**Brushless AC servo motor, 1.0 kW**

**Who needs it and why**
- A postal operator replaces axis motors on parcel sorting and packing lines.
- It buys by tender. Any winning motor must fit existing machines, drives and cables, and each claim must be testable.
- Volume: 2,000 a year.

**Performance**
- 1.0 kW; 5000 rpm, either way, without end stops.
- 2.7 N m continuous, also at standstill; 8.1 N m peak.
- Belt pull of 400 N across the shaft, 20 mm from the flange face; 20,000 h bearing life at 5000 rpm.
- Balance grade G 2.5, half-key convention.
- No holding brake.

**Must fit**
- Flange IEC FF115: 95 j6 pilot, 3 mm high; four 10 mm holes on a 115 mm circle. M8 bolts enter a metal machine plate from the motor side.
- Shaft 19 k6, ending 40 mm from the flange face; 6 mm keyway; M6 end thread.
- Drive on 460 V mains: 3 A continuous, 8 A peak. It reads a two-pole resolver.
- Bayonet cable plugs, MIL-DTL-26482 shells 20 and 16, from an overhead tray.

**Size and mass**
- 240 mm behind the flange face, mated plugs included.
- 135 mm wide; 90 mm above the shaft axis without plugs.
- 12 kg at most.

**Surroundings and service**
- Up to 40 °C; dust, oil mist and hose cleaning: IP65.
- The drive must be warned before the winding overheats.
- The position sensor must be reachable with the motor on its machine.

**The maker**
- A motor builder with machining and winding shops.
- Presses go to 80 t; end windings are tied by hand.

# The design

## What the ratings mean

Full speed is 524 rad/s, so 1.0 kW needs 1.9 N m there. The hardest thermal case is 2.7 N m at standstill. The peak, 8.1 N m, sizes the magnets' resistance to demagnetising, which I have yet to calculate for cold magnets. The belt sizes the shaft and front bearing.

## Choices that fix the layout

| Question | Taken | Alternative and why it loses |
|---|---|---|
| Active length | 78 mm stack | 60 mm gives about 2.8 × 60/78 = 2.2 N m at the same current |
| Magnets | Ferrite arcs | Rare-earth magnets would shorten the stack, but the length limit does not require it |
| Frame | Extruded barrel between two castings | One casting needs a deep core and long drafted fins around the stator |
| Front casting | Iron | Over 60 K, an aluminium 47 mm bearing seat outgrows the steel ring by about 0.03 mm |
| Connectors | On top of the rear casting | Behind the resolver, the shells alone reach about 230 mm, before wire bends and plugs |
| Cogging | Two magnet rows, offset 7.5° | A skewed stack twists the slots that liners and coils must enter |

The axial stations are flange face 0, barrel 55 to 157 and rear casting to 207 mm. The rear bearing sits partly inside the end turns, so the two share 8 mm of length.

## Torque within the drive's current

The stator has 24 slots and four poles. Each phase has four coils of 94 turns in 0.63 mm wire. I estimate 2.8 N m at 2.45 A and 8.2 N m at 7.3 A with warm magnets. The matching voltage is 2.8 × 524 / (√3 × 2.45) = 346 V; cold magnets raise it to about 410 V. Drops in the loaded winding come on top; the total must stay below 460 V and isn't worked out yet.

Each phase is 6.5 ohm cold. At 2.7 N m, or 2.36 A, copper loss is 3 × 2.36² × 6.5 = 109 W, or about 150 W at 120 °C. At standstill one phase can make two thirds of it. The 156 sheets are 0.5 mm silicon steel. Sheets of 0.35 mm would save only about 6 W at full speed and need 223 sheets. Stamping takes about 30 t, within the 80 t presses.

## Keeping three phases apart

The end turns form three concentric rings with 0.5 mm between them. Barriers 0.18 mm thick stand 2 mm beyond both edges of the rings. Tape covers the crossing necks of two phases. Slot liners are 0.31 mm thick and extend 3 mm past each end of the stack. About 3 mm of air separates the end turns from the frame.

A normally closed switch, laced into the end turns, opens at 140 °C in the drive's fault chain. It is too slow for a stall at peak current; the drive's overload model must catch that, and the buyer must confirm there is one. The switch lies on phase V, so its lag behind a hotter U or W needs calculating.

## A rotor that holds together and can be balanced

Eight magnets sit on a steel sleeve, pitched by spring pins, glued and bound with glass tape. Each 46.5 g magnet has its centre of mass 23 mm from the axis and pulls outward with 0.0465 × 0.023 × 524² = 294 N at full speed. The band takes this load without relying on the glue, at 294 / (√2 × 0.5 × 38.7) = 11 MPa against several hundred for glass banding. The running gap is (59.4 − 58)/2 = 0.7 mm.

The sleeve key is 70 mm long in a 78 mm keyway, so little unbalance remains. Aluminium rings at both ends can be drilled to correct it. For a 1.8 kg rotor, G 2.5 allows 2.5/524 × 1,800 = 8.6 g mm.

## Belt pull, shaft and bearings

The bearing middles are 145 mm apart, and the belt acts 39 mm in front of the first. The front reaction is 400 × 184/145 = 508 N; the rear is 108 N. A 6204 goes in front and a 6203 behind.

With 120 N of spring preload, the front bearing's equivalent load is 0.56 × 508 + 2.2 × 120 = 548 N. With a 12.7 kN rating, fatigue life is (12,700/548)³ × 10⁶ / 300,000 = 41,000 h.

At the 19 mm circlip groove, bending is 400 × 32 / 673 = 19 MPa. Even a notch factor of 4 makes that 76 MPa, against a fatigue limit of about 250 MPa for C45. The front bearing is locked both ways, so heat does not move the pulley. The rear one slides against a wave spring, with an O-ring to stop its outer ring creeping.

## Getting heat out and water kept out

The barrel is shrunk on the stack with 0.18 mm interference; about 0.07 mm remains at 120 °C. Its outline and groove flanks give (0.42 + 0.33) × 0.102 = 0.077 m². At 10 W/m²K and 60 K above the air, that sheds only 46 W. The end castings and machine plate must take the other 104 W. A thermal sum has to show that they can, and continuous torque needs a heat run.

Four M6 × 150 bolts run from the flange into the rear casting. Their heads sit below the mounting face, so the motor must leave the machine before its frame can be opened.

Spigot O-rings are squeezed 20%. A double-lip FKM seal runs at π × 0.01994 × 5000/60 = 5.2 m/s. Flat gaskets seal the receptacles, and taper plugs close the drain and purge holes.

## Position signal and leads

A size 15 frameless resolver sits under the rear cover. Its stator turns under three cleats for alignment. The winding leads pass through a grommet and loop in one wire saddle; the resolver leads loop in another. With a saddle open, its receptacle lifts about 60 mm, enough to latch the contacts above the platform. The earth contact is longer than the others and bonds to the rear casting by its own screw.

## How the pieces are made at 2,000 a year

| Pieces | Material | Process | Demand on shape |
|---|---|---|---|
| Front shield | Cast iron | Sand cast, machined | 2° inside draft, flared grooves |
| Housing | Aluminium 6063-T6 | Extruded, sawn, bored | Constant outside section |
| Rear housing | Aluminium A356 | Gravity die cast, machined | 1.5° draft; four slides |
| Shaft | Steel C45 | Turned, milled, ground | Centres at both ends |
| Rotor sleeve | Steel 11SMnPb30 | Turned, broached, drilled | Keyway right through |
| Balance rings; resolver spacer | Aluminium 6061-T6; stainless 303 | Turned | Plain round sections |
| Rear cover; retainer; resolver clamp | Aluminium 5052-H32; steel S355; stainless 304 | Laser cut | Flat plates |
| Laminations | M400-50A | Stamped | One repeated outline |
| Slot liners, wedges | PET film between aramid papers | Cut from formed channel | Constant section |
| Phase barriers | Same laminate | Die cut, rolled | Plain strip |
| Gaskets; label | NBR; PET | Steel-rule die | Flat outline |

Bearings, magnets, resolver, receptacles, seals and fasteners are bought. The wire is bought and wound in the shop.

Left sharp, the machined, sawn and laser-cut edges would cut whoever builds, mounts or opens the motor. The flange's front edge, the pilot's inner edge, the housing's ends and inner shoulder, and the three laser-cut plates are therefore broken by 0.3 mm, and the flange's turned corners by 0.5 mm. An abrasive brush in the machining centre breaks the other machined edges of both castings by 0.2 to 0.4 mm; the model draws those sharp.

## Building and opening it

1. Wind, lace and varnish the stator; shrink the housing on at 200 °C.
2. Build, band, balance and magnetise the rotor; fit its rear bearing.
3. Fit the front bearing and retainer to the shield. Press in the rotor and add the circlip from the front.
4. Lower the frame over the rotor, thread the leads through the rear casting and tighten the tie bolts.
5. Fit the resolver, receptacles and earth lug. Align the resolver, then fit cover, plugs, shaft seal and label.

Removing the four cover screws exposes the resolver on the machine.

## Verdict against the brief

| Target | Verdict |
|---|---|
| 1.0 kW, 5000 rpm | To be tested; about 410 V cold, before load drops |
| 2.7 N m continuous at 40 °C | To be tested on the machine plate |
| 8.1 N m peak; 3 A and 8 A limits | To be tested; estimates are 8.2 N m, 2.45 A and 7.3 A |
| 400 N, 20,000 h | Fatigue life met, 41,000 h; grease life to be derived from the bearing's temperature, then tested |
| G 2.5 | To be tested on every rotor, with a half key |
| Flange, shaft, resolver, plugs; no brake | Met in size; contact layout to be checked against the buyer's cables; the barrel passes 1.3 mm from the M8 bolts' axes, so tool access must be laid out |
| 240 mm behind flange | Met: 214 mm over cover screws; plugs leave upward |
| 135 mm wide; 90 mm above axis | Met: 121 and 79.4 mm |
| 12 kg | Met: 10 kg |
| IP65 | To be tested |
| Overheat warning | Fitted; response to be tested |
| Sensor access | Met |
| 2,000 a year | Processes suit it; not costed |

Several weak spots stay open. Fins beside the taper plugs are thin, and must be thickened if drilling the plug holes breaks them. Only its screws centre the rear cover. Liners and wedges have no lead-in, and the inner barriers have some play before varnishing; a pilot winding decides whether their shapes change. One screw clamps the resolver rotor, spacer and bearing ring as a stack; if it slips, the drive misreads the rotor, so its grip needs a sum. Some screws sit close to walls and must move if a driver can't reach them.

design.py (build123d, millimetres) builds the pieces and their assembly, and ends with product, the parts list, where each made piece names the folder of its shop programs. Its other words: bodies: what moves as one, the first standing still; joins: how the copies of a body hold; joints: a tree, each at 0 in the pose drawn; flexible: thin and springy; cables: drawn only; order: each copy with the way it comes from, and how far; show: about six seconds of the product at work; stands: false if it is held, hung or bolted down; mounted: what a wall, door or bench holds; yearly: how many are made in a year; spec: the ratings, loads, sizes and flows of such a product; drives: what moves each axis. Part 1 of 2:

FILE: design.py
"""Brushless AC servo motor, 108 mm frame: 460 V, 1.0 kW, 2.7 N m, 5000 rpm, resolver, no brake.

Pieces on the motor's axis are built about z, which runs rearward from the flange face; y is up.
"""
from math import cos, degrees, hypot, radians, sin, sqrt, tan

from build123d import *


# Stations along the axis
HOUSING_Z, HOUSING_L, REAR_L = 55, 102, 50
REAR_Z = HOUSING_Z + HOUSING_L
END_Z = REAR_Z + REAR_L

# Flange: IEC 60072 FF115
FLANGE, FLANGE_T, FLANGE_R = 121, 12, 18
FLANGE_D = 154  # the corners are turned with the pilot, and centre the shield while its bearing seat is bored
AXIS_HEIGHT = FLANGE / 2
PILOT_D, PILOT_H = 95, 3
RECESS_D, RECESS_Z = 84, -1.5
BOLT_CIRCLE, BOLT_HOLE = 115, 10
BOLT_SEAT_D, BOLT_SEAT_H, BOLT_SEAT_CUTTER = 17, 4, 22  # milled flat for an M8 head on an ISO 7089 washer
BOLT_SEAT_R = (BOLT_CIRCLE - BOLT_SEAT_D + BOLT_SEAT_CUTTER) / 2
LEAD_IN, EDGE_BREAK = 0.5, 0.3

# Finned section
BODY, LAND = 117, 32
SCALLOP_R = BODY / 2 - LAND
FRAME_D = 108  # the frame size: the circle through the grooves' floors
GROOVES, GROOVE_PITCH, GROOVE_W = 7, 6, 3.5
GROOVE_X = [(k - (GROOVES - 1) / 2) * GROOVE_PITCH for k in range(GROOVES)]
BAND = GROOVE_X[-1] + GROOVE_W / 2
EDGE_R = 0.5

# Neck of the front shield
NECK_END, NECK_LAND, NECK_END_LAND, NECK_EDGE_R = 116, 34, 32, 1.5
POCKET_D, POCKET_Z, COLLAR_D, COLLAR_Z = 100, 30, 110, 48
SCOOP_W, SCOOP_ROWS = 21, ((FLANGE_T + 1.5, 48.5, 9), (26, 48.5, 9), (47, 55.2, 3))  # behind each mounting hole, as (z, its floor from the axis, corner radius)
NECK_GROOVE_MOUTH, NECK_GROOVE_Z, NECK_GROOVE_START, NECK_GROOVE_FLOOR, RIB_SETBACK = 3.8, 14.5, 1.6, 53.5, 2.5
NECK_GROOVE_W = 2.4  # under the flared mouth, so that the ribs fill
CORNER_D = 127
SAND_DRAFT, CAST_R, SAND_STOCK = 2, 3, 2.5
FRONT_ROOM_D, FRONT_FLOOR_Z, FRONT_HUB_D, FRONT_RIB_W, WINDING_ROOM_Z = 87, 10, 58, 11, 35

# Tie bolts, dowels and plugs
TIE_CIRCLE, TIE_ANGLE, TIE_SINK_D = 117, 26.5, 11
TIE_D, TIE_L, TIE_HOLE, TIE_SINK, TIE_THREAD = 6, 150, 6.6, 17, 11.5
DOWEL_D, DOWEL_L, DOWEL_DEPTH, DOWEL_PLAY = 3, 10, 5.5, 0.2  # tight in the housing, free in the castings, which the spigots centre
PLUG_D, PLUG_KEY, PLUG_SPOT, FRONT_PLUG_Z, REAR_PLUG_Z = 8, 4, 8.1, 25.5, 164.5  # taper plugs DIN 906 M8 x 1
PLUG_L, PLUG_PITCH, PLUG_TAPER, PLUG_SINK, PLUG_THREAD = 8, 1, 1 / 16, 1.5, 9.5  # they wedge in the thread's mouth, and the thread ends short of the inside
FRONT_PLUG_TOP, REAR_PLUG_TOP = 59.5, 58

# Spigots and their O-rings
ORING_D, ORING_CORD, ORING_GROOVE, ORING_GLAND, ORING_AT = 100, 1.5, 2, 1.2, 2.2  # squeezed 20%
REGISTER_D, REGISTER_PLAY, SPIGOT_L, SPIGOT_BORE = ORING_D + 2 * ORING_GLAND, 0.04, 5, 95

# Stator: 24 slots, four poles, 376 turns and 6.5 ohm a phase. With the magnets at 95 C it gives 2.8 N m at 2.45 A and 8.2 N m at 7.3 A,
# and its copper loses 150 W at 2.7 N m. Cold, it makes 410 V between phases at 5000 rpm.
STATOR_D, STATOR_BORE, SHOULDER_D = 95, 59.4, 93
SHRINK_FIT = 0.18  # the housing goes on at 200 C; it keeps 0.07 of this at 120 C
STACK_Z, SHEET, SHEETS = 62, 0.5, 156  # stacked to height in a ring gauge, within one sheet
STACK_L = SHEET * SHEETS
STACK_END = STACK_Z + STACK_L
SLOTS, TOOTH_W, SLOT_MOUTH, SLOT_TOP, SLOT_FLOOR, SLOT_R = 24, 2.6, 2.2, 30.8, 42.5, 1
SLOT_ANGLE = 360 / SLOTS
WELD_NOTCHES, WELD_NOTCH_D = 6, 3
LINER_T, CUFF, WEDGE_LAP, WEDGE_R, VARNISH = 0.31, 3, 3, 0.3, 0.02  # a stock laminate, 0.19 of film between two papers; the wedge is a channel whose legs lap inside the liner
STACKING_PLAY = 0.12  # a side, for the stagger of the sheets in a slot; varnish fills it
LINER_L, LINER_TOP = STACK_L + 2 * CUFF, SLOT_TOP + STACKING_PLAY
WEDGE_INSET = STACKING_PLAY + LINER_T + VARNISH

# Winding. Over their enamel a coil's wires take 46 mm2; slot, necks and end turns give them 63 mm2 or more. Heights are from the stack's end.
TURNS, WIRE, POLES, COIL_SPAN = 94, 0.63, 4, 5
NECK_FOOT, NECK_ANGLE, NECK_GAP = CUFF + 0.2, 13, 2.5  # half the angle that a neck spreads over, and the gap where two necks cross
END_TURN_RISE, END_TURN_H, END_TURN_R = 10.5, 26, 14.5
TIER_IN, TIER_T, TIER_GAP = 30.4, 4.3, 0.5  # the end turns keep 3 mm of air to the frame
TIER_R = [TIER_IN + TIER_T / 2 + k * (TIER_T + TIER_GAP) for k in range(3)]
TIER_OUT, CROWN_Z = TIER_R[-1] + TIER_T / 2, STACK_END + END_TURN_H
PHASE_ANGLES = [(1 + 4 * tier) * SLOT_ANGLE for tier in range(3)]
BARRIER_T, BARRIER_PROUD, BARRIER_ARC, BARRIER_FLAT, BARRIER_LAP, BARRIER_CURL = 0.18, 2, 353, 3, 8, 0.61  # the strip's end, curled to a share of its radius, laps over its start
BARRIER_Z, BARRIER_TOP = END_TURN_RISE - BARRIER_PROUD, END_TURN_H + BARRIER_PROUD
BARRIER_W, BARRIER_R = BARRIER_TOP - BARRIER_Z, [r + TIER_T / 2 for r in TIER_R[:2]]
TAPE_T = 0.2  # round the necks of phases V and W, from the cuffs to between the barriers
LACES, LACE_T, LACE_ANGLE = 12, 0.3, 3
SWITCH_D, SWITCH_T, SPLICE_D, SPLICE_T = 10, 4, 10, 4  # each lies in the hollow between two coils of the middle phase, under a lace
SWITCH_ANGLE, SPLICE_ANGLE = (PHASE_ANGLES[1] - SLOT_ANGLE / 2 + k * 360 / POLES for k in (-1, 2))
HOLLOW_R = TIER_R[1] - 0.3

# Rotor
SLEEVE_D, MAGNET_D, ROTOR_D, BOND = 43, 57, 58, 0.05
MAGNET_ARC, MAGNET_ROWS, MAGNET_PLAY, RING_T = 81, 2, 0.2, 5  # play at each end of a magnet, which the glue fills
MAGNET_L = (STACK_L - MAGNET_PLAY) / MAGNET_ROWS - MAGNET_PLAY
MAGNET_SKEW = SLOT_ANGLE / 2  # the rows are offset against cogging
MAGNET_PLACES = [(k * 360 / POLES + row * MAGNET_SKEW, MAGNET_PLAY + row * (MAGNET_L + MAGNET_PLAY)) for row in range(MAGNET_ROWS) for k in range(POLES)]  # (its middle's angle, its start)
PIN_D, PIN_L, PIN_DEPTH = 3, 8, 4  # spring pins ISO 8752, one in each gap, set the magnets within half a degree
PIN_PLACES = [(angle + 180 / POLES, z + MAGNET_L / 2) for angle, z in MAGNET_PLACES]
SEAT_D, SLEEVE_FIT, RING_FIT = 24, 0.02, 0.06  # the aluminium rings lose 0.02 of their fit when warm
RING_BORE = SEAT_D + SLEEVE_FIT - RING_FIT
KEY_W, KEY_H, KEY_L, KEY_SEAT, KEY_TOP = 8, 7, 70, 4, 15.3  # DIN 6885 A; it nearly fills the sleeve's keyway, so that drilling the rings can balance the rotor
KEY_SEAT_W, KEY_Z = KEY_W - 0.03, STACK_Z + STACK_L / 2  # P9, tight on the key

# Shaft end: IEC 60072 19 k6, ending 40 from the flange face; keyway DIN 6885; centre hole tapped M6
SHAFT_D, SHAFT_L, SHAFT_CHAMFER, SHOULDER_Z = 19, 40, 0.8, -3
KEYWAY_W, KEYWAY_DEPTH, KEYWAY_L, SHAFT_ANGLE = 6, 3.5, 35, 156
END_TAP, END_THREAD, END_SINK, CENTRE_ANGLE = 6, 16, 7.5, 60
COLLAR_SHAFT_D, REAR_COLLAR_D, JOURNAL_FIT = 27, 22, 0.01
TRACK_RELIEF = 0.06  # the seal's track passes through the bearing untouched

# Bearings as (bore, outside, width, inner ring's outside), seal and retainer
FRONT_BEARING, FRONT_BEARING_Z = (20, 47, 14, 28.6), 12  # 6204-2RS
REAR_BEARING, REAR_BEARING_Z, SLIDING_FIT = (17, 40, 12, 24.4), 158, 0.02  # 6203-2RS
CREEP_RING_Z = REAR_BEARING_Z + REAR_BEARING[2] / 2  # an O-ring keeps the sliding outer ring from creeping in the warm aluminium
RETAINER_Z = FRONT_BEARING_Z + FRONT_BEARING[2]
HUB_Z = RETAINER_Z - 0.1  # the bearing stands proud of its hub, so that the retainer clamps it
SPRING_Z = REAR_BEARING_Z + REAR_BEARING[2]
SEAL_D, SEAL_W, SEAL_Z = 35, 7, -0.5  # DIN 3760 AS 20 x 35 x 7
THROAT_D, RELIEF_D, RELIEF_Z = 31, 40, 9  # the throat passes the circlip, and the sleeve that backs the inner ring while the shaft is pressed in
CLIP_T, CLIP_GROOVE_D, CLIP_GROOVE_W = 1.2, 19, 1.3  # DIN 471 20
ROTOR_CLIP_GROOVE_D, ROTOR_CLIP_Z = 22.9, STACK_END + RING_T + 0.1  # DIN 471 24
RETAINER_D, RETAINER_BORE, RETAINER_T, RETAINER_CIRCLE, RETAINER_SCREW_L = 77, 41, 4, 66, 10
HUB_FACE_D = RETAINER_D + 2
SPRING_D, SPRING_BORE, SPRING_T, SPRING_H, SPRING_WAVES, SPRING_SET = 39.5, 33, 0.4, 3, 4, 0.2

# Rear housing
DIE_DRAFT, FIN_DRAFT, FIN_FALL, DIE_STOCK = 1.5, 3, 3, 1.5  # the fins' tops fall toward the rear more steeply than the lands
DIE_GROOVE_W = 3.3  # narrower than the housing's so that the fins fill
PLATFORM_W, PLATFORM_Y, PLATFORM_R = 99, 58, 2
WALL_Z, WALL_T, PAD_H, PAD_D, REAR_HUB_D, REAR_ROOM_D, REAR_THROAT_D = SPRING_Z + SPRING_H, 6, 3, 53, 50, 82, 24
FLOOR_Z = WALL_Z + WALL_T
PAD_Z = FLOOR_Z + PAD_H
GROMMET_Y, GROMMET_HOLE, GROMMET_BORE, GROMMET_D, GROMMET_LIP = 34, 10, 7.5, 12, 1.5
BOSS_R, BOSS_D, SADDLE_ANGLES, EARTH_ANGLE = 32, 12, (0, 180), 270
EARTH_SCREW_L, LUG_T, LUG_L = 8, 0.8, 14
SADDLE_WINDOW, SADDLE_WALL, SADDLE_T, SADDLE_Y = (12, 11), 1.5, 3, 6
SMALL_SCREW_L = 10  # one length of M3 pan head screw serves the wire saddles and the receptacles

# Resolver, size 15, frameless
RESOLVER_D, RESOLVER_BODY_D, RESOLVER_L, RESOLVER_RIM, RESOLVER_ROTOR_D, RESOLVER_BORE = 37, 34, 16, 5, 22, 9.52
CLEAT_CIRCLE, CLEAT_ANGLES, CLEAT_H, CLEAT_SCREW_L = 45, (90, 210, 330), 3.5, 8
SPACER_D, SPACER_NOSE_D, SPACER_STEP, CLAMP_GAP = 22, 15, 4, 0.5
TAIL_Z = FLOOR_Z + RESOLVER_L
TAIL_SCREW_L, TAIL_THREAD, TAIL_SINK, CLAMP_D, CLAMP_T = 10, 10, 5.5, 15, 3

# Rear cover
COVER_D, COVER_T, COVER_CIRCLE, COVER_SCREW_L = FRAME_D, 4, 99, 12
COVER_ORING_D, COVER_GLAND = 87, 1.15  # squeezed 23%, inside the screws; the cover seats on bare metal, which earths it
LABEL = (60, 36, 0.2)

# Bayonet receptacles: flanges, screw holes, barrels and rear bodies of MIL-DTL-26482 shells 20 and 16; one contact in the middle and the others on a ring
GASKET_T, GASKET_SET = 1, 0.85
RECEPTACLE_Z, RECEPTACLE_H, RECEPTACLE_FLANGE_T, GASKET_RIM = 186.5, 20.5, 3.5, 1.5
BAYONET_ANGLE, GASKET_HOLE, GASKET_R = 135, 3.2, 2.5
POWER = dict(x=20.5, shell=31.8, flange=36.5, holes=29.4, back=30.2, insert=27.5, well=31, passage=20, contacts=8, ring=15.6, contact=1.6)
FEEDBACK = dict(x=-27, shell=25.4, flange=31, holes=24.6, back=23.9, insert=21.2, well=24.5, passage=16, contacts=6, ring=10, contact=1)
WELL_DEPTH, PASSAGE_Y, BACK_SHELL, INSERT_TOP = 9, 26, 8, 9
CONTACT_TAIL, CONTACT_SEAT, CONTACT_TIP, EARTH_TIP = 2, 4, 14, 16  # the crimps lie 6 deep in the insert; earth makes first and breaks last
RECEPTACLE_Y = PLATFORM_Y + GASKET_SET

# Serrated washers DIN 6798 A, M3 and M4, pressed flat, as (bore, outside, thickness)
SMALL_WASHER, EARTH_WASHER = (3.2, 6, 0.5), (4.3, 8, 0.5)

# Metric threads: pitch and clearance hole
PITCH = {3: 0.5, 4: 0.7, 6: 1, PLUG_D: PLUG_PITCH}
CLEARANCE = {3: 3.4, 4: 4.5, 6: TIE_HOLE}
RETAINER_THREAD, COVER_THREAD, CLEAT_THREAD, RECEPTACLE_THREAD = 7.5, 10, 6, 7  # full thread in blind holes

UP = (Align.CENTER, Align.CENTER, Align.MIN)
DOWN = (Align.CENTER, Align.CENTER, Align.MAX)


def polar(radius, angle):
    return radius * cos(radians(angle)), radius * sin(radians(angle))


def circle_of(diameter, count, start=0):
    return [polar(diameter / 2, start + k * 360 / count) for k in range(count)]


def square_of(side):
    return [(x * side / 2, y * side / 2) for x, y in ((1, 1), (-1, 1), (-1, -1), (1, -1))]


TIES = circle_of(TIE_CIRCLE, 4, TIE_ANGLE)
FRONT_DOWEL, REAR_DOWEL = circle_of(TIE_CIRCLE, 4, 90 - TIE_ANGLE)[:2]
BOLTS = circle_of(BOLT_CIRCLE, 4, 45)
RETAINER_SCREWS = circle_of(RETAINER_CIRCLE, 3)
CLEATS = [polar(CLEAT_CIRCLE / 2, angle) for angle in CLEAT_ANGLES]
COVER_SCREWS = circle_of(COVER_CIRCLE, 4)
SADDLES, EARTH = [polar(BOSS_R, angle) for angle in SADDLE_ANGLES], polar(BOSS_R, EARTH_ANGLE)


def radius_of(edge):
    return hypot(edge.center().X, edge.center().Y)


def outline(points):
    """A face in the plane of radius and z, ready to revolve."""
    return Plane.XZ * Face(Wire.make_polygon(points))


def turned(points):
    """The solid that an outline of (radius, z) sweeps about z."""
    return Solid.revolve(outline(points), 360, Axis.Z)


def drilled_depth(d, thread):
    """Depth of a tap drill's full diameter under a blind thread."""
    return thread + 3 * PITCH[d]


def blind_tap(d, thread):
    """A tapped blind hole from z = 0 downward, with its drill's point."""
    core, depth = (d - PITCH[d]) / 2, drilled_depth(d, thread)
    return turned([(0, 0), (d / 2, 0), (d / 2, -thread), (core, -thread), (core, -depth), (0, -depth - core * tan(radians(20)))])


def dowel_hole():
    """A reamed blind hole from z = 0 downward."""
    r, core = DOWEL_D / 2, DOWEL_D / 2 - 0.1
    return turned([(0, 0), (r, 0), (r, -DOWEL_DEPTH), (core, -DOWEL_DEPTH), (core, -DOWEL_DEPTH - 1), (0, -DOWEL_DEPTH - 1 - core * tan(radians(20)))])


def drilled(d, depth, point=140):
    """A drilled blind hole from z = 0 downward."""
    return turned([(0, 0), (d / 2, 0), (d / 2, -depth), (0, -depth - d / 2 / tan(radians(point / 2)))])


def plug_hole(top):
    """A spot-faced, tapped hole along y; only its core goes on into the motor's inside."""
    r, spot, core = PLUG_D / 2, PLUG_SPOT / 2, (PLUG_D - PLUG_PITCH) / 2
    steps = [(0, 3), (spot, 3), (spot, -PLUG_SINK), (r, -PLUG_SINK), (r, -PLUG_THREAD), (core, -PLUG_THREAD), (core, -18), (0, -18)]
    return Rot(-90, 0, 0) * turned([(radius, top + h) for radius, h in steps])


def spigot_outline(z, sense):
    """A spigot with its O-ring groove and lead-in, standing on the joint face at z."""
    r, root = (REGISTER_D - REGISTER_PLAY) / 2, ORING_D / 2
    near, far = ORING_AT - ORING_GROOVE / 2, ORING_AT + ORING_GROOVE / 2
    rim = [(r, 0), (r, near), (root, near), (root, far), (r, far), (r, SPIGOT_L - 1), (r - LEAD_IN, SPIGOT_L)]
    return [(radius, z + sense * h) for radius, h in rim]


def groove_floor(x):
    return sqrt((FRAME_D / 2) ** 2 - x ** 2)


def cross_section(across, land):
    with BuildSketch() as cross:
        Rectangle(across, 2 * land)
        Rectangle(2 * land, across)
        fillet([v for v in cross.vertices() if max(abs(v.X), abs(v.Y)) > land + 1], NECK_EDGE_R)
    return cross.sketch


def neck_surface(z):
    """Half the neck's width at z."""
    return (FLANGE + (NECK_END - FLANGE) * (z - FLANGE_T) / (HOUSING_Z - FLANGE_T)) / 2


def neck_land(z):
    """Half the width of a face of the neck at z."""
    return NECK_LAND + (NECK_END_LAND - NECK_LAND) * (z - FLANGE_T) / (HOUSING_Z - FLANGE_T)


def groove_plane(x, start_y, end_y):
    """A plane along the neck that falls from start_y to end_y; its origin lies where a groove ends."""
    start, end = Vector(x, start_y, NECK_GROOVE_Z), Vector(x, end_y, HOUSING_Z)
    return Plane(origin=end, x_dir=end - start, z_dir=(end - start).cross(Vector(1, 0, 0)))


def neck_grooves():
    """The grooves of the neck's upper face: they run out toward the flange, and the ribs stop short of the joint."""
    top, length = neck_surface(NECK_GROOVE_Z), 2 * (HOUSING_Z - NECK_GROOVE_Z)
    with BuildPart() as groove:
        with BuildSketch(groove_plane(0, top - NECK_GROOVE_START, NECK_GROOVE_FLOOR)):
            SlotCenterToCenter(length, NECK_GROOVE_W)
        extrude(amount=10)
        fillet(groove.faces().sort_by(Axis.Y)[0].edges(), NECK_GROOVE_W / 2 - 0.2)
        with BuildSketch(groove_plane(0, top, NECK_END / 2).offset(0.2)):
            SlotCenterToCenter(length, NECK_GROOVE_MOUTH + 0.2)
        extrude(amount=-1.6, taper=35)
    with BuildPart() as grooves:
        with GridLocations(GROOVE_PITCH, 0, GROOVES, 1):
            add(groove.part)
        with Locations((0, NECK_GROOVE_FLOOR + 1.5, HOUSING_Z - RIB_SETBACK)):
            Box(2 * GROOVE_X[-1], 10, 10, align=(Align.CENTER, Align.MIN, Align.MIN))
    return grooves.part


def bolt_scoop():
    """The room that is cast into the neck for a mounting bolt's head, on +x."""
    with BuildPart() as scoop:
        for z, floor, corner in SCOOP_ROWS:
            with BuildSketch(Plane.XY.offset(z)):
                with Locations((floor, 0)):
                    RectangleRounded(2 * SCOOP_W, SCOOP_W, corner, align=(Align.MIN, Align.CENTER))
        loft(ruled=True)
        fillet(scoop.edges().group_by(Axis.Z)[0], NECK_EDGE_R)
    return scoop.part


def front_outside(stock=0):
    """Flange and neck as the mould leaves them; stock lengthens the neck."""
    end = HOUSING_Z + stock
    with BuildPart() as outside:
        for z in (FLANGE_T, end):
            with BuildSketch(Plane.XY.offset(z)):
                add(cross_section(2 * neck_surface(z), neck_land(z)))
        loft(ruled=True)
        with BuildSketch(Plane.XZ) as barrel:
            Polygon((0, FLANGE_T), (POCKET_D / 2, FLANGE_T), (POCKET_D / 2, POCKET_Z), (COLLAR_D / 2, COLLAR_Z), (COLLAR_D / 2, end), (0, end), align=None)
            fillet([v for v in barrel.vertices() if FLANGE_T < v.Y < HOUSING_Z], 20)
        revolve(axis=Axis.Z)
        fillet([e for e in outside.edges() if e.bounding_box().size.Z > 0.5 and radius_of(e) < COLLAR_D / 2 + 0.1], CAST_R)
        with BuildSketch():
            RectangleRounded(FLANGE, FLANGE, FLANGE_R)
        extrude(amount=FLANGE_T)
        back = outside.edges().filter_by(Plane.XY).filter_by_position(Axis.Z, FLANGE_T - 0.01, FLANGE_T + 0.01)
        fillet([e for e in back if radius_of(e) < FLANGE / 2], NECK_EDGE_R)
        if not stock:
            chamfer(outside.edges().group_by(Axis.Z)[0], EDGE_BREAK)  # the flange's front edge, broken when its face is machined
        with PolarLocations(0, 4):
            add(neck_grooves(), mode=Mode.SUBTRACT)
        with PolarLocations(0, 4, 45):
            add(bolt_scoop(), mode=Mode.SUBTRACT)
    return outside.part


def front_room():
    """The front shield's inside as cast: three pockets between the bearing hub's ribs, and the room above them."""
    wall = lambda z: FRONT_ROOM_D / 2 - (HOUSING_Z - z) * tan(radians(SAND_DRAFT))
    top, mouth = HUB_Z + SAND_STOCK, HOUSING_Z + 2 * SPIGOT_L
    with BuildPart() as room:
        with BuildSketch(Plane.XY.offset(top)) as pockets:
            Circle(wall(top))
            Circle(FRONT_HUB_D / 2, mode=Mode.SUBTRACT)
            with PolarLocations(RETAINER_CIRCLE / 2, len(RETAINER_SCREWS)):
                Rectangle(FRONT_HUB_D / 2, FRONT_RIB_W, mode=Mode.SUBTRACT)
            fillet(pockets.vertices(), 1.5 * CAST_R)
        extrude(amount=FRONT_FLOOR_Z - top, taper=SAND_DRAFT)
        fillet(room.edges().group_by(Axis.Z)[0], CAST_R)
        add(turned([(0, top), (wall(top), top), (wall(mouth), mouth), (0, mouth)]))
    return room.part


def winding_room_outline():
    """The bore that takes the front end turns, from the spigot."""
    r, mouth = SPIGOT_BORE / 2, HOUSING_Z + SPIGOT_L
    return [(r + LEAD_IN, mouth), (r, mouth - LEAD_IN), (r, WINDING_ROOM_Z), (r - 5, WINDING_ROOM_Z - 5)]


def front_bore_outline():
    """Seal bore, throat, relief, bearing seat and hub face of the front shield, from the front."""
    seal, seat = SEAL_D / 2, FRONT_BEARING[1] / 2
    return [(seal + LEAD_IN, RECESS_Z), (seal, RECESS_Z + LEAD_IN), (seal, SEAL_Z + SEAL_W), (THROAT_D / 2, SEAL_Z + SEAL_W), (THROAT_D / 2, RELIEF_Z), (RELIEF_D / 2, RELIEF_Z),
            (RELIEF_D / 2, FRONT_BEARING_Z), (seat, FRONT_BEARING_Z), (seat, HUB_Z - LEAD_IN), (seat + LEAD_IN, HUB_Z), (HUB_FACE_D / 2, HUB_Z)]


def make_front_shield():
    with BuildPart() as shield:
        add(front_outside())
        add(turned([(CORNER_D / 2, HOUSING_Z), (CORNER_D / 2 + 5, HOUSING_Z - 5), (CORNER_D / 2 + 5, HOUSING_Z)]), mode=Mode.SUBTRACT)
        corner = FLANGE_D / 2
        add(turned([(corner - LEAD_IN, 0), (corner + 5, 0), (corner + 5, FLANGE_T), (corner - LEAD_IN, FLANGE_T), (corner, FLANGE_T - LEAD_IN), (corner, LEAD_IN)]), mode=Mode.SUBTRACT)
        with BuildSketch(Plane.XY.offset(FLANGE_T)):
            with PolarLocations(BOLT_SEAT_R + BOLT_SEAT_CUTTER / 2, 4, 45):
                SlotCenterToCenter(BOLT_SEAT_CUTTER, BOLT_SEAT_CUTTER)
        extrude(amount=BOLT_SEAT_H, mode=Mode.SUBTRACT)
        pilot = PILOT_D / 2
        add(turned([(0, 0), (pilot, 0), (pilot, LEAD_IN - PILOT_H), (pilot - LEAD_IN, -PILOT_H), (RECESS_D / 2 + EDGE_BREAK, -PILOT_H), (RECESS_D / 2, EDGE_BREAK - PILOT_H), (RECESS_D / 2 - LEAD_IN, RECESS_Z), (0, RECESS_Z)]))
        add(turned([(0, HOUSING_Z), *spigot_outline(HOUSING_Z, 1), (0, HOUSING_Z + SPIGOT_L)]))
        add(front_room(), mode=Mode.SUBTRACT)
        add(turned([(0, HOUSING_Z + SPIGOT_L), *winding_room_outline(), (0, winding_room_outline()[-1][1])]), mode=Mode.SUBTRACT)
        add(turned([(0, RECESS_Z), *front_bore_outline(), (HUB_FACE_D / 2, WINDING_ROOM_Z), (0, WINDING_ROOM_Z)]), mode=Mode.SUBTRACT)
        with Locations(*BOLTS):
            Cylinder(BOLT_HOLE / 2, FLANGE_T, align=UP, mode=Mode.SUBTRACT)
        with Locations(*TIES):
            Cylinder(TIE_SINK_D / 2, TIE_SINK, align=UP, mode=Mode.SUBTRACT)
            Cylinder(TIE_HOLE / 2, HOUSING_Z, align=UP, mode=Mode.SUBTRACT)
        with Locations(*[(x, y, HUB_Z) for x, y in RETAINER_SCREWS]):
            add(blind_tap(4, RETAINER_THREAD), mode=Mode.SUBTRACT)
        with Locations((*FRONT_DOWEL, HOUSING_Z)):
            add(drilled(DOWEL_D + DOWEL_PLAY, DOWEL_DEPTH), mode=Mode.SUBTRACT)
        with Locations((0, 0, FRONT_PLUG_Z)), PolarLocations(0, 2):
            add(plug_hole(FRONT_PLUG_TOP), mode=Mode.SUBTRACT)
    return shield.part


def housing_section():
    """The extruded profile, with the tie bolts' holes and without its bore."""
    with BuildSketch() as section:
        Rectangle(BODY, BODY)
        with Locations(*square_of(BODY)):
            Circle(SCALLOP_R, mode=Mode.SUBTRACT)
        with PolarLocations(0, 4):
            with Locations(*[(groove_floor(x) + 10, x) for x in GROOVE_X]):
                SlotOverall(20, GROOVE_W, mode=Mode.SUBTRACT)
        fillet([v for v in section.vertices() if max(abs(v.X), abs(v.Y)) > BODY / 2 - 0.01], EDGE_R)
        with Locations(*TIES):
            Circle(TIE_HOLE / 2, mode=Mode.SUBTRACT)
    return section.sketch


def housing_bore_outline():
    """Registers, the stator's shoulder and its seat, from the front."""
    register, seat, shoulder, depth = REGISTER_D / 2, STATOR_D / 2, SHOULDER_D / 2, SPIGOT_L + 0.5
    return [(register + LEAD_IN, HOUSING_Z), (register, HOUSING_Z + 1), (register, HOUSING_Z + depth), (shoulder + EDGE_BREAK, HOUSING_Z + depth), (shoulder, HOUSING_Z + depth + EDGE_BREAK), (shoulder, STACK_Z), (seat, STACK_Z),
            (seat, REAR_Z - depth - 1), (seat + LEAD_IN, REAR_Z - depth), (register, REAR_Z - depth), (register, REAR_Z - 1), (register + LEAD_IN, REAR_Z)]


def make_housing():
    with BuildPart() as housing:
        with BuildSketch(Plane.XY.offset(HOUSING_Z)):
            add(housing_section())
        extrude(amount=HOUSING_L)
        chamfer([edge for end in (0, -1) for edge in housing.edges().group_by(Axis.Z)[end]], EDGE_BREAK)  # the sawn ends
        add(turned([(0, HOUSING_Z), *housing_bore_outline(), (0, REAR_Z)]), mode=Mode.SUBTRACT)
        with Locations(Location((*FRONT_DOWEL, HOUSING_Z), (180, 0, 0)), Location((*REAR_DOWEL, REAR_Z))):
            add(dowel_hole(), mode=Mode.SUBTRACT)
    return housing.part


def rear_outside(stock=0):
    """The rear housing's drafted body with its platform and grooves; stock lengthens it at both ends."""
    grown = stock * tan(radians(DIE_DRAFT))
    with BuildPart() as outside:
        with BuildSketch(Plane.XY.offset(REAR_Z - stock)) as section:
            Rectangle(BODY + 2 * grown, BODY + 2 * grown)
            with Locations(*square_of(BODY)):
                Circle(SCALLOP_R - grown, mode=Mode.SUBTRACT)
            Rectangle(PLATFORM_W + 2 * grown, BODY / 2 + 5, align=(Align.CENTER, Align.MIN))
            fillet([v for v in section.vertices() if LAND < v.Y < BODY / 2 and abs(v.X) < BODY / 2 - 1], PLATFORM_R)
        extrude(amount=REAR_L + 2 * stock, taper=DIE_DRAFT)
        split(bisect_by=Plane.XZ.offset(-PLATFORM_Y))
        fillet([e for e in outside.faces().sort_by(Axis.Y)[-1].edges() if e.bounding_box().size.Z > 1], PLATFORM_R)
        with BuildSketch(Plane.XY.offset(REAR_Z - stock)):
            with PolarLocations(0, 3, 180, 270):
                for x in GROOVE_X:
                    add(fin_gap(x))
        extrude(amount=REAR_L + 2 * stock, mode=Mode.SUBTRACT)
        with PolarLocations(0, 3, 180, 270):
            with Locations(Location((BODY / 2 - 0.3, 0, REAR_Z), (0, -FIN_FALL, 0))):
                Box(10, 2 * GROOVE_X[-1], 3 * REAR_L, align=(Align.MIN, Align.CENTER, Align.CENTER), mode=Mode.SUBTRACT)
    return outside.part


def fin_gap(x):
    """A die-cast groove with drafted flanks and a round floor."""
    floor, mouth = groove_floor(x), BODY / 2 + 1
    half = DIE_GROOVE_W / 2 - (BODY / 2 - floor) * tan(radians(FIN_DRAFT))
    with BuildSketch() as gap:
        Polygon((floor, x - half), (mouth, x - DIE_GROOVE_W / 2 - tan(radians(FIN_DRAFT))), (mouth, x + DIE_GROOVE_W / 2 + tan(radians(FIN_DRAFT))), (floor, x + half), align=None)
        fillet(gap.vertices().group_by(Axis.X)[0], 1.1)
    return gap.sketch


def lead_room():
    """The rear housing's cored ring in front of the bearing wall."""
    slope, front, wall = tan(radians(2 * DIE_DRAFT)), REAR_Z - SPIGOT_L - 3, SPIGOT_BORE / 2 - DIE_STOCK
    with BuildPart() as room:
        with BuildSketch(Plane.XZ) as section:
            Polygon((REAR_HUB_D / 2 - 3 * slope, front), (wall + 3 * slope, front), (wall - (WALL_Z - front - 3) * slope, WALL_Z),
                    (REAR_HUB_D / 2 + (WALL_Z - front - 3) * slope, WALL_Z), align=None)
            fillet(section.vertices().group_by(Axis.Y)[-1], 1.5)
        revolve(axis=Axis.Z)
    return room.part


def lead_room_outline():
    """The bore that takes the rear end turns, from the spigot."""
    r, mouth = SPIGOT_BORE / 2, REAR_Z - SPIGOT_L
    return [(r + LEAD_IN, mouth), (r, mouth + LEAD_IN), (r, WALL_Z - 4), (r - 3, WALL_Z - 1)]


def resolver_room(stock=0):
    """The rear housing's cored room behind the bearing wall, less the resolver's pad and the bosses for wire saddles and earth."""
    slope = tan(radians(DIE_DRAFT))
    with BuildPart() as room:
        with BuildSketch(Plane.XZ) as section:
            Polygon((0, FLOOR_Z), (REAR_ROOM_D / 2, FLOOR_Z), (REAR_ROOM_D / 2 + (END_Z + 3 - FLOOR_Z) * slope, END_Z + 3), (0, END_Z + 3), align=None)
            fillet(section.vertices().group_by(Axis.Y)[0].sort_by(Axis.X)[-1], 1)
        revolve(axis=Axis.Z)
        with BuildSketch(Plane.XY.offset(FLOOR_Z)):
            Circle(PAD_D / 2)
        extrude(amount=PAD_H + stock, taper=5, mode=Mode.SUBTRACT)
        with BuildSketch(Plane.XY.offset(FLOOR_Z)):
            for angle in (*SADDLE_ANGLES, EARTH_ANGLE):
                with PolarLocations(BOSS_R - BOSS_D / 2, 1, angle):
                    SlotCenterToCenter(BOSS_D, BOSS_D)
        extrude(amount=PAD_H + stock, taper=5, mode=Mode.SUBTRACT)
        fillet(room.faces().filter_by(Plane.XY).sort_by(Axis.Z)[0].inner_wires()[0].edges(), 1.5)
    return room.part


def rear_bore_outline():
    """Bearing seat, throat and resolver register of the rear housing, from the front."""
    seat, register, front = (REAR_BEARING[1] + SLIDING_FIT) / 2, (RESOLVER_D + SLIDING_FIT) / 2, REAR_Z - SPIGOT_L
    return [(seat + LEAD_IN, front), (seat, front + LEAD_IN), (seat, WALL_Z), (REAR_THROAT_D / 2, WALL_Z), (REAR_THROAT_D / 2, FLOOR_Z), (register, FLOOR_Z),
            (register, PAD_Z - LEAD_IN), (register + LEAD_IN, PAD_Z)]


def platform(receptacle, y=PLATFORM_Y):
    """The place of a receptacle's middle, with z pointing up."""
    return Location((receptacle["x"], y, RECEPTACLE_Z), (-90, 0, 0))


def make_rear_housing():
    with BuildPart() as housing:
        add(rear_outside())
        add(turned([(0, REAR_Z), *spigot_outline(REAR_Z, -1), (0, REAR_Z - SPIGOT_L)]))
        add(lead_room(), mode=Mode.SUBTRACT)
        add(turned([(lead_room_outline()[-1][0], REAR_Z - SPIGOT_L), *lead_room_outline()]), mode=Mode.SUBTRACT)
        add(resolver_room(), mode=Mode.SUBTRACT)
        add(turned([(0, REAR_Z - SPIGOT_L), *rear_bore_outline(), (0, PAD_Z)]), mode=Mode.SUBTRACT)
        with Locations((0, 0, CREEP_RING_Z)):
            Cylinder(REAR_BEARING[1] / 2 + ORING_GLAND, ORING_GROOVE, mode=Mode.SUBTRACT)
        for receptacle in (POWER, FEEDBACK):
            with Locations(platform(receptacle)):
                Cylinder(receptacle["well"] / 2, WELL_DEPTH, align=DOWN, mode=Mode.SUBTRACT)
                Cylinder(receptacle["passage"] / 2, PLATFORM_Y - PASSAGE_Y, align=DOWN, mode=Mode.SUBTRACT)
                with Locations(*square_of(receptacle["holes"])):
                    add(blind_tap(3, RECEPTACLE_THREAD), mode=Mode.SUBTRACT)
        with Locations(*[Location((x, y, REAR_Z), (180, 0, 0)) for x, y in TIES]):
            add(blind_tap(TIE_D, TIE_THREAD), mode=Mode.SUBTRACT)
        with Locations(Location((*REAR_DOWEL, REAR_Z), (180, 0, 0))):
            add(drilled(DOWEL_D + DOWEL_PLAY, DOWEL_DEPTH), mode=Mode.SUBTRACT)
        with BuildSketch(Plane.XY.offset(END_Z)):
            Circle(COVER_ORING_D / 2 + ORING_GROOVE)
            Circle(COVER_ORING_D / 2, mode=Mode.SUBTRACT)
        extrude(amount=-COVER_GLAND, mode=Mode.SUBTRACT)
        with Locations(*[(x, y, END_Z) for x, y in COVER_SCREWS]):
            add(blind_tap(4, COVER_THREAD), mode=Mode.SUBTRACT)
        with Locations(*[(x, y, PAD_Z) for x, y in CLEATS]):
            add(blind_tap(3, CLEAT_THREAD), mode=Mode.SUBTRACT)
        for d, places in ((3, SADDLES), (4, [EARTH])):
            with Locations(*[(x, y, WALL_Z) for x, y in places]):
                Cylinder(d / 2, WALL_T + PAD_H, align=UP, mode=Mode.SUBTRACT)
        with Locations((0, GROMMET_Y, WALL_Z)):
            Cylinder(GROMMET_HOLE / 2, WALL_T, align=UP, mode=Mode.SUBTRACT)
        with Locations((0, 0, REAR_PLUG_Z)), PolarLocations(0, 2):
            add(plug_hole(REAR_PLUG_TOP), mode=Mode.SUBTRACT)
    return housing.part


def shaft_outline():
    """The shaft's outside, from its driving end."""
    end, front, rear = SHAFT_D / 2, (FRONT_BEARING[0] + JOURNAL_FIT) / 2, (REAR_BEARING[0] + JOURNAL_FIT) / 2
    collar, seat, rear_collar, tail = COLLAR_SHAFT_D / 2, (SEAT_D + SLEEVE_FIT) / 2, REAR_COLLAR_D / 2, (RESOLVER_BORE - SLIDING_FIT) / 2
    track, groove, clip = (FRONT_BEARING[0] - TRACK_RELIEF) / 2, CLIP_GROOVE_D / 2, FRONT_BEARING_Z - CLIP_GROOVE_W
    rotor_groove, rotor_clip = ROTOR_CLIP_GROOVE_D / 2, ROTOR_CLIP_Z + CLIP_GROOVE_W
    seat_end, journal_end, tail_end = STACK_END + RING_T + 4.5, SPRING_Z - CLAMP_GAP, TAIL_Z - CLAMP_GAP
    return [(end - SHAFT_CHAMFER, -SHAFT_L), (end, SHAFT_CHAMFER - SHAFT_L), (end, SHOULDER_Z), (track, SHOULDER_Z + LEAD_IN),
            (track, clip), (groove, clip), (groove, FRONT_BEARING_Z), (front, FRONT_BEARING_Z), (front, RETAINER_Z), (collar - LEAD_IN, RETAINER_Z), (collar, RETAINER_Z + LEAD_IN),
            (collar, STACK_Z - RING_T), (seat, STACK_Z - RING_T), (seat, ROTOR_CLIP_Z), (rotor_groove, ROTOR_CLIP_Z), (rotor_groove, rotor_clip), (seat, rotor_clip),
            (seat, seat_end - 1), (seat - LEAD_IN, seat_end), (rear_collar, seat_end), (rear_collar, REAR_BEARING_Z),
            (rear, REAR_BEARING_Z), (rear, journal_end - LEAD_IN), (rear - LEAD_IN, journal_end), (tail, journal_end), (tail, tail_end - LEAD_IN), (tail - LEAD_IN, tail_end)]


def make_shaft():
    with BuildPart() as shaft:
        add(turned([(0, -SHAFT_L), *shaft_outline(), (0, TAIL_Z - CLAMP_GAP)]))
        with Locations(Location((0, 0, -SHAFT_L), (180, 0, 0))):
            add(blind_tap(END_TAP, END_THREAD), mode=Mode.SUBTRACT)
            Cone(0, END_SINK / 2, END_SINK / 2 / tan(radians(CENTRE_ANGLE / 2)), align=DOWN, mode=Mode.SUBTRACT)
        with Locations((0, 0, TAIL_Z - CLAMP_GAP)):
            add(blind_tap(4, TAIL_THREAD), mode=Mode.SUBTRACT)
            Cone(0, TAIL_SINK / 2, TAIL_SINK / 2 / tan(radians(CENTRE_ANGLE / 2)), align=DOWN, mode=Mode.SUBTRACT)
        with BuildSketch(Plane.YZ.offset(SHAFT_D / 2 - KEYWAY_DEPTH)):
            with Locations((0, -SHAFT_L)):
                SlotOverall(2 * KEYWAY_L, KEYWAY_W, rotation=90)
        extrude(amount=KEYWAY_W, mode=Mode.SUBTRACT)
        with BuildSketch(Plane.YZ.offset(SEAT_D / 2 - KEY_SEAT)):
            with Locations((0, KEY_Z)):
                SlotOverall(KEY_L, KEY_SEAT_W, rotation=90)
        extrude(amount=KEY_H, mode=Mode.SUBTRACT)
    return shaft.part


def ring_outline(bore, outside, length, inner=LEAD_IN, outer=EDGE_BREAK):
    """The section of a plain ring with all four edges broken."""
    a, b = bore / 2, outside / 2
    return [(a + inner, 0), (b - outer, 0), (b, outer), (b, length - outer), (b - outer, length), (a + inner, length), (a, length - inner), (a, inner)]


def on_sleeve(angle, z):
    """A place on the rotor sleeve's outside, with z pointing outward."""
    return Rot(0, 0, angle) * Pos(SLEEVE_D / 2, 0, z) * Rot(0, 90, 0)


def make_rotor_sleeve():
    with BuildPart() as sleeve:
        add(turned(ring_outline(SEAT_D, SLEEVE_D, STACK_L)))
        Box(KEY_TOP, KEY_W, STACK_L, align=(Align.MIN, Align.CENTER, Align.MIN), mode=Mode.SUBTRACT)
        with Locations(*[on_sleeve(*place) for place in PIN_PLACES]):
            add(drilled(PIN_D, PIN_DEPTH, 118), mode=Mode.SUBTRACT)
    return sleeve.part


def make_balance_ring():
    with BuildPart() as ring:
        add(turned(ring_outline(RING_BORE, MAGNET_D, RING_T)))
    return ring.part


def spacer_outline():
    bore, length = (RESOLVER_BORE + SLIDING_FIT) / 2, FLOOR_Z - SPRING_Z
    return [(bore + LEAD_IN, 0), (SPACER_D / 2, 0), (SPACER_D / 2, SPACER_STEP), (SPACER_NOSE_D / 2, SPACER_STEP + 3), (SPACER_NOSE_D / 2, length), (bore + LEAD_IN, length),
            (bore, length - LEAD_IN), (bore, LEAD_IN)]


def make_resolver_spacer():
    with BuildPart() as spacer:
        add(turned(spacer_outline()))
    return spacer.part


def slot_half(x):
    """Half a slot's width at x from the axis: the teeth have parallel sides."""
    return x * tan(radians(SLOT_ANGLE / 2)) - TOOTH_W / 2 / cos(radians(SLOT_ANGLE / 2))


def slot_section(inset, top, top_radius=0):
    """A slot's room from top to its floor, less inset on flanks and floor."""
    floor, side = SLOT_FLOOR - inset, inset / cos(radians(SLOT_ANGLE / 2))
    with BuildSketch() as section:
        Polygon((top, side - slot_half(top)), (floor, side - slot_half(floor)), (floor, slot_half(floor) - side), (top, slot_half(top) - side), align=None)
        fillet(section.vertices().group_by(Axis.X)[-1], SLOT_R - inset)
        if top_radius:
            fillet(section.vertices().group_by(Axis.X)[0], top_radius)
    return section.sketch


WELD_NOTCH_PLACES = circle_of(STATOR_D, WELD_NOTCHES, SLOT_ANGLE / 2)


def make_lamination():
    with BuildPart() as lamination:
        with BuildSketch():
            Circle((STATOR_D + SHRINK_FIT) / 2)
            Circle(STATOR_BORE / 2, mode=Mode.SUBTRACT)
            with PolarLocations(0, SLOTS):
                add(slot_section(0, SLOT_TOP), mode=Mode.SUBTRACT)
            with PolarLocations(SLOT_TOP, SLOTS):
                Rectangle(4, SLOT_MOUTH, mode=Mode.SUBTRACT)
            with Locations(*WELD_NOTCH_PLACES):
                Circle(WELD_NOTCH_D / 2, mode=Mode.SUBTRACT)
        extrude(amount=SHEET)
    return lamination.part


def make_slot_liner():
    with BuildPart() as liner:
        with BuildSketch():
            add(slot_section(STACKING_PLAY, LINER_TOP))
            add(slot_section(STACKING_PLAY + LINER_T, SLOT_TOP), mode=Mode.SUBTRACT)
        extrude(amount=LINER_L)
    return liner.part


def make_slot_wedge():
    with BuildPart() as wedge:
        with BuildSketch():
            add(slot_section(WEDGE_INSET, SLOT_TOP, WEDGE_R + LINER_T))
            add(slot_section(WEDGE_INSET + LINER_T, SLOT_TOP + LINER_T, WEDGE_R), mode=Mode.SUBTRACT)
            with Locations((LINER_TOP + WEDGE_LAP, 0)):
                Rectangle(SLOT_FLOOR, SLOT_FLOOR, align=(Align.MIN, Align.CENTER), mode=Mode.SUBTRACT)
        extrude(amount=LINER_L)
    return wedge.part


def coil_section():
    """The room for a coil's side inside liner and wedge."""
    with BuildSketch() as section:
        add(slot_section(WEDGE_INSET + LINER_T + VARNISH, SLOT_TOP + LINER_T + VARNISH, WEDGE_R))
        add(slot_section(WEDGE_INSET, LINER_TOP + WEDGE_LAP + 0.2))
    return section.sketch


def neck_section(corners, z):
    """A face through corners of (radius, angle); its long sides follow the stator's round."""
    at = lambda r, angle: (*polar(r, angle), z)
    sides = [Edge.make_three_point_arc(at(*a), at((a[0] + b[0]) / 2, (a[1] + b[1]) / 2), at(*b)) if abs(a[1] - b[1]) > NECK_ANGLE else Edge.make_line(at(*a), at(*b))
             for a, b in zip(corners, corners[1:] + corners[:1])]
    return Face(Wire(sides))


def coil_neck(tier, sense, grow=0):
    """A coil's side from its cuff to its ring. It spreads over its own slot and the next, on the side that sense gives, and passes
    inside or outside the neck that comes from there. grow thickens it all round."""
    inner = tier < (tier - sense) % 3
    way, thin, corner = (1 if inner else -1), TAPE_T * (tier > 0), 0.6
    turn = lambda length, r: degrees(length / r)
    edge = lambda r: NECK_ANGLE + turn(grow - thin, r)
    flank = lambda r: turn(slot_half(r) - WEDGE_INSET + grow, r)
    near, far = (SLOT_TOP + LINER_T - grow, SLOT_FLOOR - LINER_T + grow)[::way]
    foot = [(r, side * flank(r) - SLOT_ANGLE / 2) for r, side in ((near, -1), (near, 0.8), (near + way * corner, 1), (far, 1), (far, -1))]
    near, far = (TIER_IN + thin - grow, TIER_OUT - thin + grow)[::way]
    tip, heel = edge(near) - turn(NECK_GAP - grow, near), far - way * (NECK_GAP - grow)
    waist = [(near, -edge(near)), (near, tip), (near + way * corner, tip), (heel, turn(corner, heel) - edge(heel)), (heel, -edge(heel))]
    near, far = (TIER_R[tier] + side * (TIER_T / 2 - thin + grow) for side in (-way, way))
    head = [(near, -edge(near)), (near, edge(near)), (far, edge(far)), (far, turn(corner, far) - edge(far)), (far, -edge(far))]
    levels = ((foot, NECK_FOOT), (waist, (NECK_FOOT + BARRIER_Z) / 2), (head, BARRIER_Z), (head, END_TURN_RISE))
    with BuildPart() as neck:
        loft([neck_section([(r, sense * (angle + SLOT_ANGLE / 2)) for r, angle in corners], z) for corners, z in levels], ruled=True)
    return neck.part


def coil_necks(tier, grow=0):
    """Both necks at one end of a coil."""
    return [coil_neck(tier, 1, grow), Rot(0, 0, COIL_SPAN * SLOT_ANGLE) * coil_neck(tier, -1, grow)]

def make_phase(tier):
    """Four coils in series. Their end turns lie in one of three rings."""
    # The wires of a coil are drawn as one bundle
    r, half, spare = TIER_R[tier], STACK_L / 2, NECK_ANGLE - SLOT_ANGLE / 2
    with BuildPart() as arch:
        revolve(outline([(r - TIER_T / 2, END_TURN_RISE), (r + TIER_T / 2, END_TURN_RISE), (r + TIER_T / 2, END_TURN_H), (r - TIER_T / 2, END_TURN_H)]),
                Axis.Z, COIL_SPAN * SLOT_ANGLE + 2 * spare)
        fillet(arch.edges().filter_by(GeomType.LINE).group_by(Axis.Z)[-1], END_TURN_R)
        fillet(arch.edges().filter_by(GeomType.CIRCLE).group_by(Axis.Z)[-1], 1)
    with BuildPart() as coil:
        with BuildSketch():
            with Locations(Rot(0, 0, 0), Rot(0, 0, COIL_SPAN * SLOT_ANGLE)):
                add(coil_section())
        extrude(amount=half + NECK_FOOT)
        with Locations((0, 0, half)):
            add(coil_necks(tier))
            add(arch.part, rotation=(0, 0, -spare))
        mirror(about=Plane.XY)
    with BuildPart() as phase:
        with PolarLocations(0, POLES):
            add(coil.part)
        with Locations((0, 0, half + END_TURN_RISE + 1.5)):
            Torus(r, 0.6)
    return phase.part


def make_phase_u():
    return make_phase(0)


def make_phase_v():
    return make_phase(1)


def make_phase_w():
    return make_phase(2)


def make_barrier(radius):
    """A ring of paper whose end runs straight on for a little, and then curls down over its start."""
    with BuildPart() as barrier:
        with BuildSketch():
            with BuildLine():
                ring = CenterArc((0, 0), radius + BARRIER_T / 2, 0, BARRIER_ARC)
                flat = PolarLine(ring @ 1, BARRIER_FLAT, direction=ring % 1)
                JernArc(flat @ 1, flat % 1, BARRIER_CURL * radius, degrees(BARRIER_LAP / BARRIER_CURL / radius))
            trace(line_width=BARRIER_T)
        extrude(amount=BARRIER_W)
    return barrier.part


def make_inner_barrier():
    return make_barrier(BARRIER_R[0])


def make_outer_barrier():
    return make_barrier(BARRIER_R[1])


def make_neck_tape(tier):
    """It is wrapped round each neck at the rear end of a phase, and runs on under the coils."""
    with BuildPart() as tape:
        add(turned([(TIER_R[tier] + x, END_TURN_RISE - z) for x, z in ((-1.5, 0), (1.5, 0), (1.5, TAPE_T), (-1.5, TAPE_T))]))
        with PolarLocations(0, POLES):
            add(coil_necks(tier, TAPE_T))
            add(coil_necks(tier), mode=Mode.SUBTRACT)
    return tape.part


def make_lacing():
    with BuildPart() as loop:
        with BuildSketch(Plane.XZ):
            with Locations((TIER_R[1], BARRIER_Z + BARRIER_W / 2)):
                RectangleRounded(TIER_OUT - TIER_IN + 2 * LACE_T, BARRIER_W + 2 * LACE_T, BARRIER_PROUD + LACE_T)
                RectangleRounded(TIER_OUT - TIER_IN, BARRIER_W, BARRIER_PROUD, mode=Mode.SUBTRACT)
        revolve(axis=Axis.Z, revolution_arc=LACE_ANGLE)
    with BuildPart() as lacing:
        with PolarLocations(0, LACES, (SLOT_ANGLE - LACE_ANGLE) / 2):
            add(loop.part)
        add(turned([(TIER_OUT + x, END_TURN_RISE + z) for x, z in ((0, 2), (LACE_T, 2), (LACE_T, 4), (0, 4))]))
    return lacing.part


def make_magnet():
    inside, outside = SLEEVE_D / 2 + BOND, MAGNET_D / 2
    with BuildPart() as magnet:
        revolve(outline([(inside, 0), (outside, 0), (outside, MAGNET_L), (inside, MAGNET_L)]), Axis.Z, MAGNET_ARC)
        chamfer(magnet.edges().filter_by(Axis.Z).sort_by_distance((0, 0, 0))[-2:], 1)
    return magnet.part


def make_rotor_band():
    with BuildPart() as band:
        Cylinder(ROTOR_D / 2, STACK_L + 2 * RING_T - 1, align=UP)
        Cylinder(MAGNET_D / 2 + VARNISH, STACK_L + 2 * RING_T, align=UP, mode=Mode.SUBTRACT)
    return band.part


def make_plate(outside, bore, thickness, holes, hole):
    with BuildPart() as plate:
        with BuildSketch():
            Circle(outside / 2)
            if bore:
                Circle(bore / 2, mode=Mode.SUBTRACT)
            with Locations(*holes):
                Circle(hole / 2, mode=Mode.SUBTRACT)
        extrude(amount=thickness)
        chamfer(plate.edges().filter_by(GeomType.CIRCLE), EDGE_BREAK)
    return plate.part


def make_bearing_retainer():
    return make_plate(RETAINER_D, RETAINER_BORE, RETAINER_T, RETAINER_SCREWS, CLEARANCE[4])


def make_rear_cover():
    return make_plate(COVER_D, 0, COVER_T, COVER_SCREWS, CLEARANCE[4])


def make_resolver_clamp():
    return make_plate(CLAMP_D, 0, CLAMP_T, [(0, 0)], CLEARANCE[4])


def make_receptacle_gasket(receptacle):
    with BuildPart() as gasket:
        with BuildSketch():
            RectangleRounded(receptacle["flange"] + 2 * GASKET_RIM, receptacle["flange"] + 2 * GASKET_RIM, GASKET_R)
            Circle(receptacle["well"] / 2, mode=Mode.SUBTRACT)
            with Locations(*square_of(receptacle["holes"])):
                Circle(GASKET_HOLE / 2, mode=Mode.SUBTRACT)
        extrude(amount=GASKET_T)
    return gasket.part


def make_power_gasket():
    return make_receptacle_gasket(POWER)


def make_feedback_gasket():
    return make_receptacle_gasket(FEEDBACK)


def make_rating_label():
    with BuildPart() as label:
        with BuildSketch():
            RectangleRounded(*LABEL[:2], 2)
        extrude(amount=LABEL[2])
    return label.part


# Bought parts

def contact_places(receptacle):
    """The ring of contacts round the middle one."""
    return circle_of(receptacle["ring"], receptacle["contacts"], 180 / receptacle["contacts"] + 180)


def make_shell(receptacle):
    r, back, bore = receptacle["shell"] / 2, receptacle["back"] / 2, receptacle["insert"] / 2
    with BuildPart() as shell:
        with BuildSketch():
            RectangleRounded(receptacle["flange"], receptacle["flange"], 3)
            with Locations(*square_of(receptacle["holes"])):
                Circle(CLEARANCE[3] / 2, mode=Mode.SUBTRACT)
        extrude(amount=RECEPTACLE_FLANGE_T)
        chamfer(shell.faces().sort_by(Axis.Z)[-1].outer_wire().edges(), 0.4)
        add(turned([(0, -BACK_SHELL), (back, -BACK_SHELL), (back, 1), (r - 0.2, 1), (r - 0.2, 8), (r + 1, 8), (r + 1.3, 8.7), (r + 1, 9.4), (r, 9.4), (r, RECEPTACLE_H - 0.4),
                    (r - 0.4, RECEPTACLE_H), (0, RECEPTACLE_H)]))
        with PolarLocations(r - 1, 3, BAYONET_ANGLE):
            with Locations((0, 0, RECEPTACLE_H - 6)):
                Cylinder(1, 2.6, rotation=(0, 90, 0), align=UP)
        add(turned([(0, -BACK_SHELL), (bore, -BACK_SHELL), (bore, INSERT_TOP), (r - 1.8, INSERT_TOP), (r - 1.8, RECEPTACLE_H - 0.5), (r - 1.3, RECEPTACLE_H), (0, RECEPTACLE_H)]),
            mode=Mode.SUBTRACT)
        with Locations((0, 1 - r, INSERT_TOP)):
            Box(2.4, 3, RECEPTACLE_H - INSERT_TOP - 2, align=(Align.CENTER, Align.MIN, Align.MIN))  # polarising key
    return shell.part


def make_insert(receptacle):
    """Each contact latches into a numbered cavity from the rear."""
    r = receptacle["contact"] / 2
    with BuildPart() as insert:
        with Locations((0, 0, -BACK_SHELL)):
            Cylinder(receptacle["insert"] / 2, BACK_SHELL + INSERT_TOP, align=UP)
        with Locations((0, 0), *contact_places(receptacle)):
            add(turned([(0, -BACK_SHELL), (r + 0.5, -BACK_SHELL), (r + 0.5, CONTACT_SEAT), (r, CONTACT_SEAT), (r, INSERT_TOP), (0, INSERT_TOP)]), mode=Mode.SUBTRACT)
    return insert.part


def make_contact(receptacle, tip=CONTACT_TIP):
    r = receptacle["contact"] / 2
    with BuildPart() as contact:
        add(turned([(0, -CONTACT_TAIL), (r + 0.5, -CONTACT_TAIL), (r + 0.5, CONTACT_SEAT), (r, CONTACT_SEAT), (r, tip - r), (r / 2, tip), (0, tip)]))
    return contact.part


def make_inner_ring(bearing):
    bore, _, width, shoulder = bearing
    with BuildPart() as ring:
        add(turned(ring_outline(bore, shoulder, width, 0.6, 0.1)))
        add(turned([(shoulder / 2 + x, width / 2 + z) for x, z in ((0.1, -2.1), (-0.9, -1.1), (-0.9, 1.1), (0.1, 2.1))]), mode=Mode.SUBTRACT)  # raceway
    return ring.part


def make_outer_ring(bearing):
    _, outside, width, shoulder = bearing
    a, seal, b = shoulder / 2 + 0.3, outside / 2 - 3.6, outside / 2
    with BuildPart() as ring:
        add(turned([(a, 0.3), (seal, 0.3), (seal, 0), (b - 0.6, 0), (b, 0.6), (b, width - 0.6), (b - 0.6, width), (seal, width), (seal, width - 0.3), (a, width - 0.3)]))
        add(turned([(shoulder / 2 + x, width / 2 + z) for x, z in ((0.5, -2.44), (-0.86, -1.08), (-0.86, 1.08), (0.5, 2.44))]))  # the balls, drawn as a ring
    return ring.part


def make_shaft_seal():
    """A dust lip outside and a sprung lip inside, with grease between them."""
    shaft, r = (FRONT_BEARING[0] - TRACK_RELIEF) / 2, SEAL_D / 2 + 0.1
    with BuildPart() as seal:
        add(turned([(shaft + 2, 0), (r, 0), (r, SEAL_W - 0.8), (r - 0.4, SEAL_W), (r - 2, SEAL_W), (r - 2, 2.8), (shaft + 2.2, 2.8), (shaft + 2, 6), (shaft + 0.5, 6),
                    (shaft - 0.2, 5), (shaft + 1, 3), (shaft + 1, 1.6), (shaft - 0.1, 0.4), (shaft + 0.3, 0), (shaft + 1.4, 0.7)]))
    return seal.part


def make_oring(bore):
    with BuildPart() as ring:
        Torus((bore + ORING_CORD) / 2, ORING_CORD / 2)
    return ring.part


def make_spring_pin():
    """ISO 8752, as it sits in its hole."""
    r, wall = PIN_D / 2, PIN_D / 5
    with BuildPart() as pin:
        revolve(outline([(r - wall, 0), (r - 0.3, 0), (r, 0.5), (r, PIN_L - 0.5), (r - 0.3, PIN_L), (r - wall, PIN_L)]), Axis.Z, 345)
    return pin.part


def make_circlip(groove):
    r = groove / 2
    with BuildPart() as clip:
        with BuildSketch():
            with Locations((-0.6, 0)):
                Circle(r + 2)
            with Locations((r + 1.6, 2.8), (r + 1.6, -2.8)):
                Circle(2)
                Circle(1, mode=Mode.SUBTRACT)
            Circle(r, mode=Mode.SUBTRACT)
            with Locations((r, 0)):
                Rectangle(8, 2, mode=Mode.SUBTRACT)
        extrude(amount=CLIP_T)
    return clip.part


def make_wave_spring():
    """Drawn SPRING_SET higher than its room, so that it presses."""
    rise, steps = SPRING_H + SPRING_SET - SPRING_T, 12 * SPRING_WAVES
    wave = lambda d: Edge.make_spline([Vector(*polar(d / 2, 360 * k / steps), rise * (1 - cos(radians(360 * SPRING_WAVES * k / steps))) / 2) for k in range(steps)], periodic=True)
    with BuildPart() as spring:
        add(Solid.extrude(Face.make_surface_from_curves(wave(SPRING_BORE), wave(SPRING_D)), (0, 0, SPRING_T)))
    return spring.part


def make_key():
    with BuildPart() as key:
        with BuildSketch(Plane.YZ):
            SlotOverall(KEY_L, KEY_W, rotation=90)
        extrude(amount=KEY_H)
    return key.part


def make_resolver_stator():
    bore, r, body = RESOLVER_ROTOR_D / 2 + 0.3, RESOLVER_D / 2, RESOLVER_BODY_D / 2
    with BuildPart() as stator:
        add(turned([(bore + 1.5, 0), (r - 0.3, 0), (r, 0.3), (r, RESOLVER_RIM), (body, RESOLVER_RIM), (body, RESOLVER_L), (bore, RESOLVER_L), (bore, 12), (bore + 1.5, 12),
                    (bore + 1.5, 9), (bore, 9), (bore, 3), (bore + 1.5, 3)]))
    return stator.part
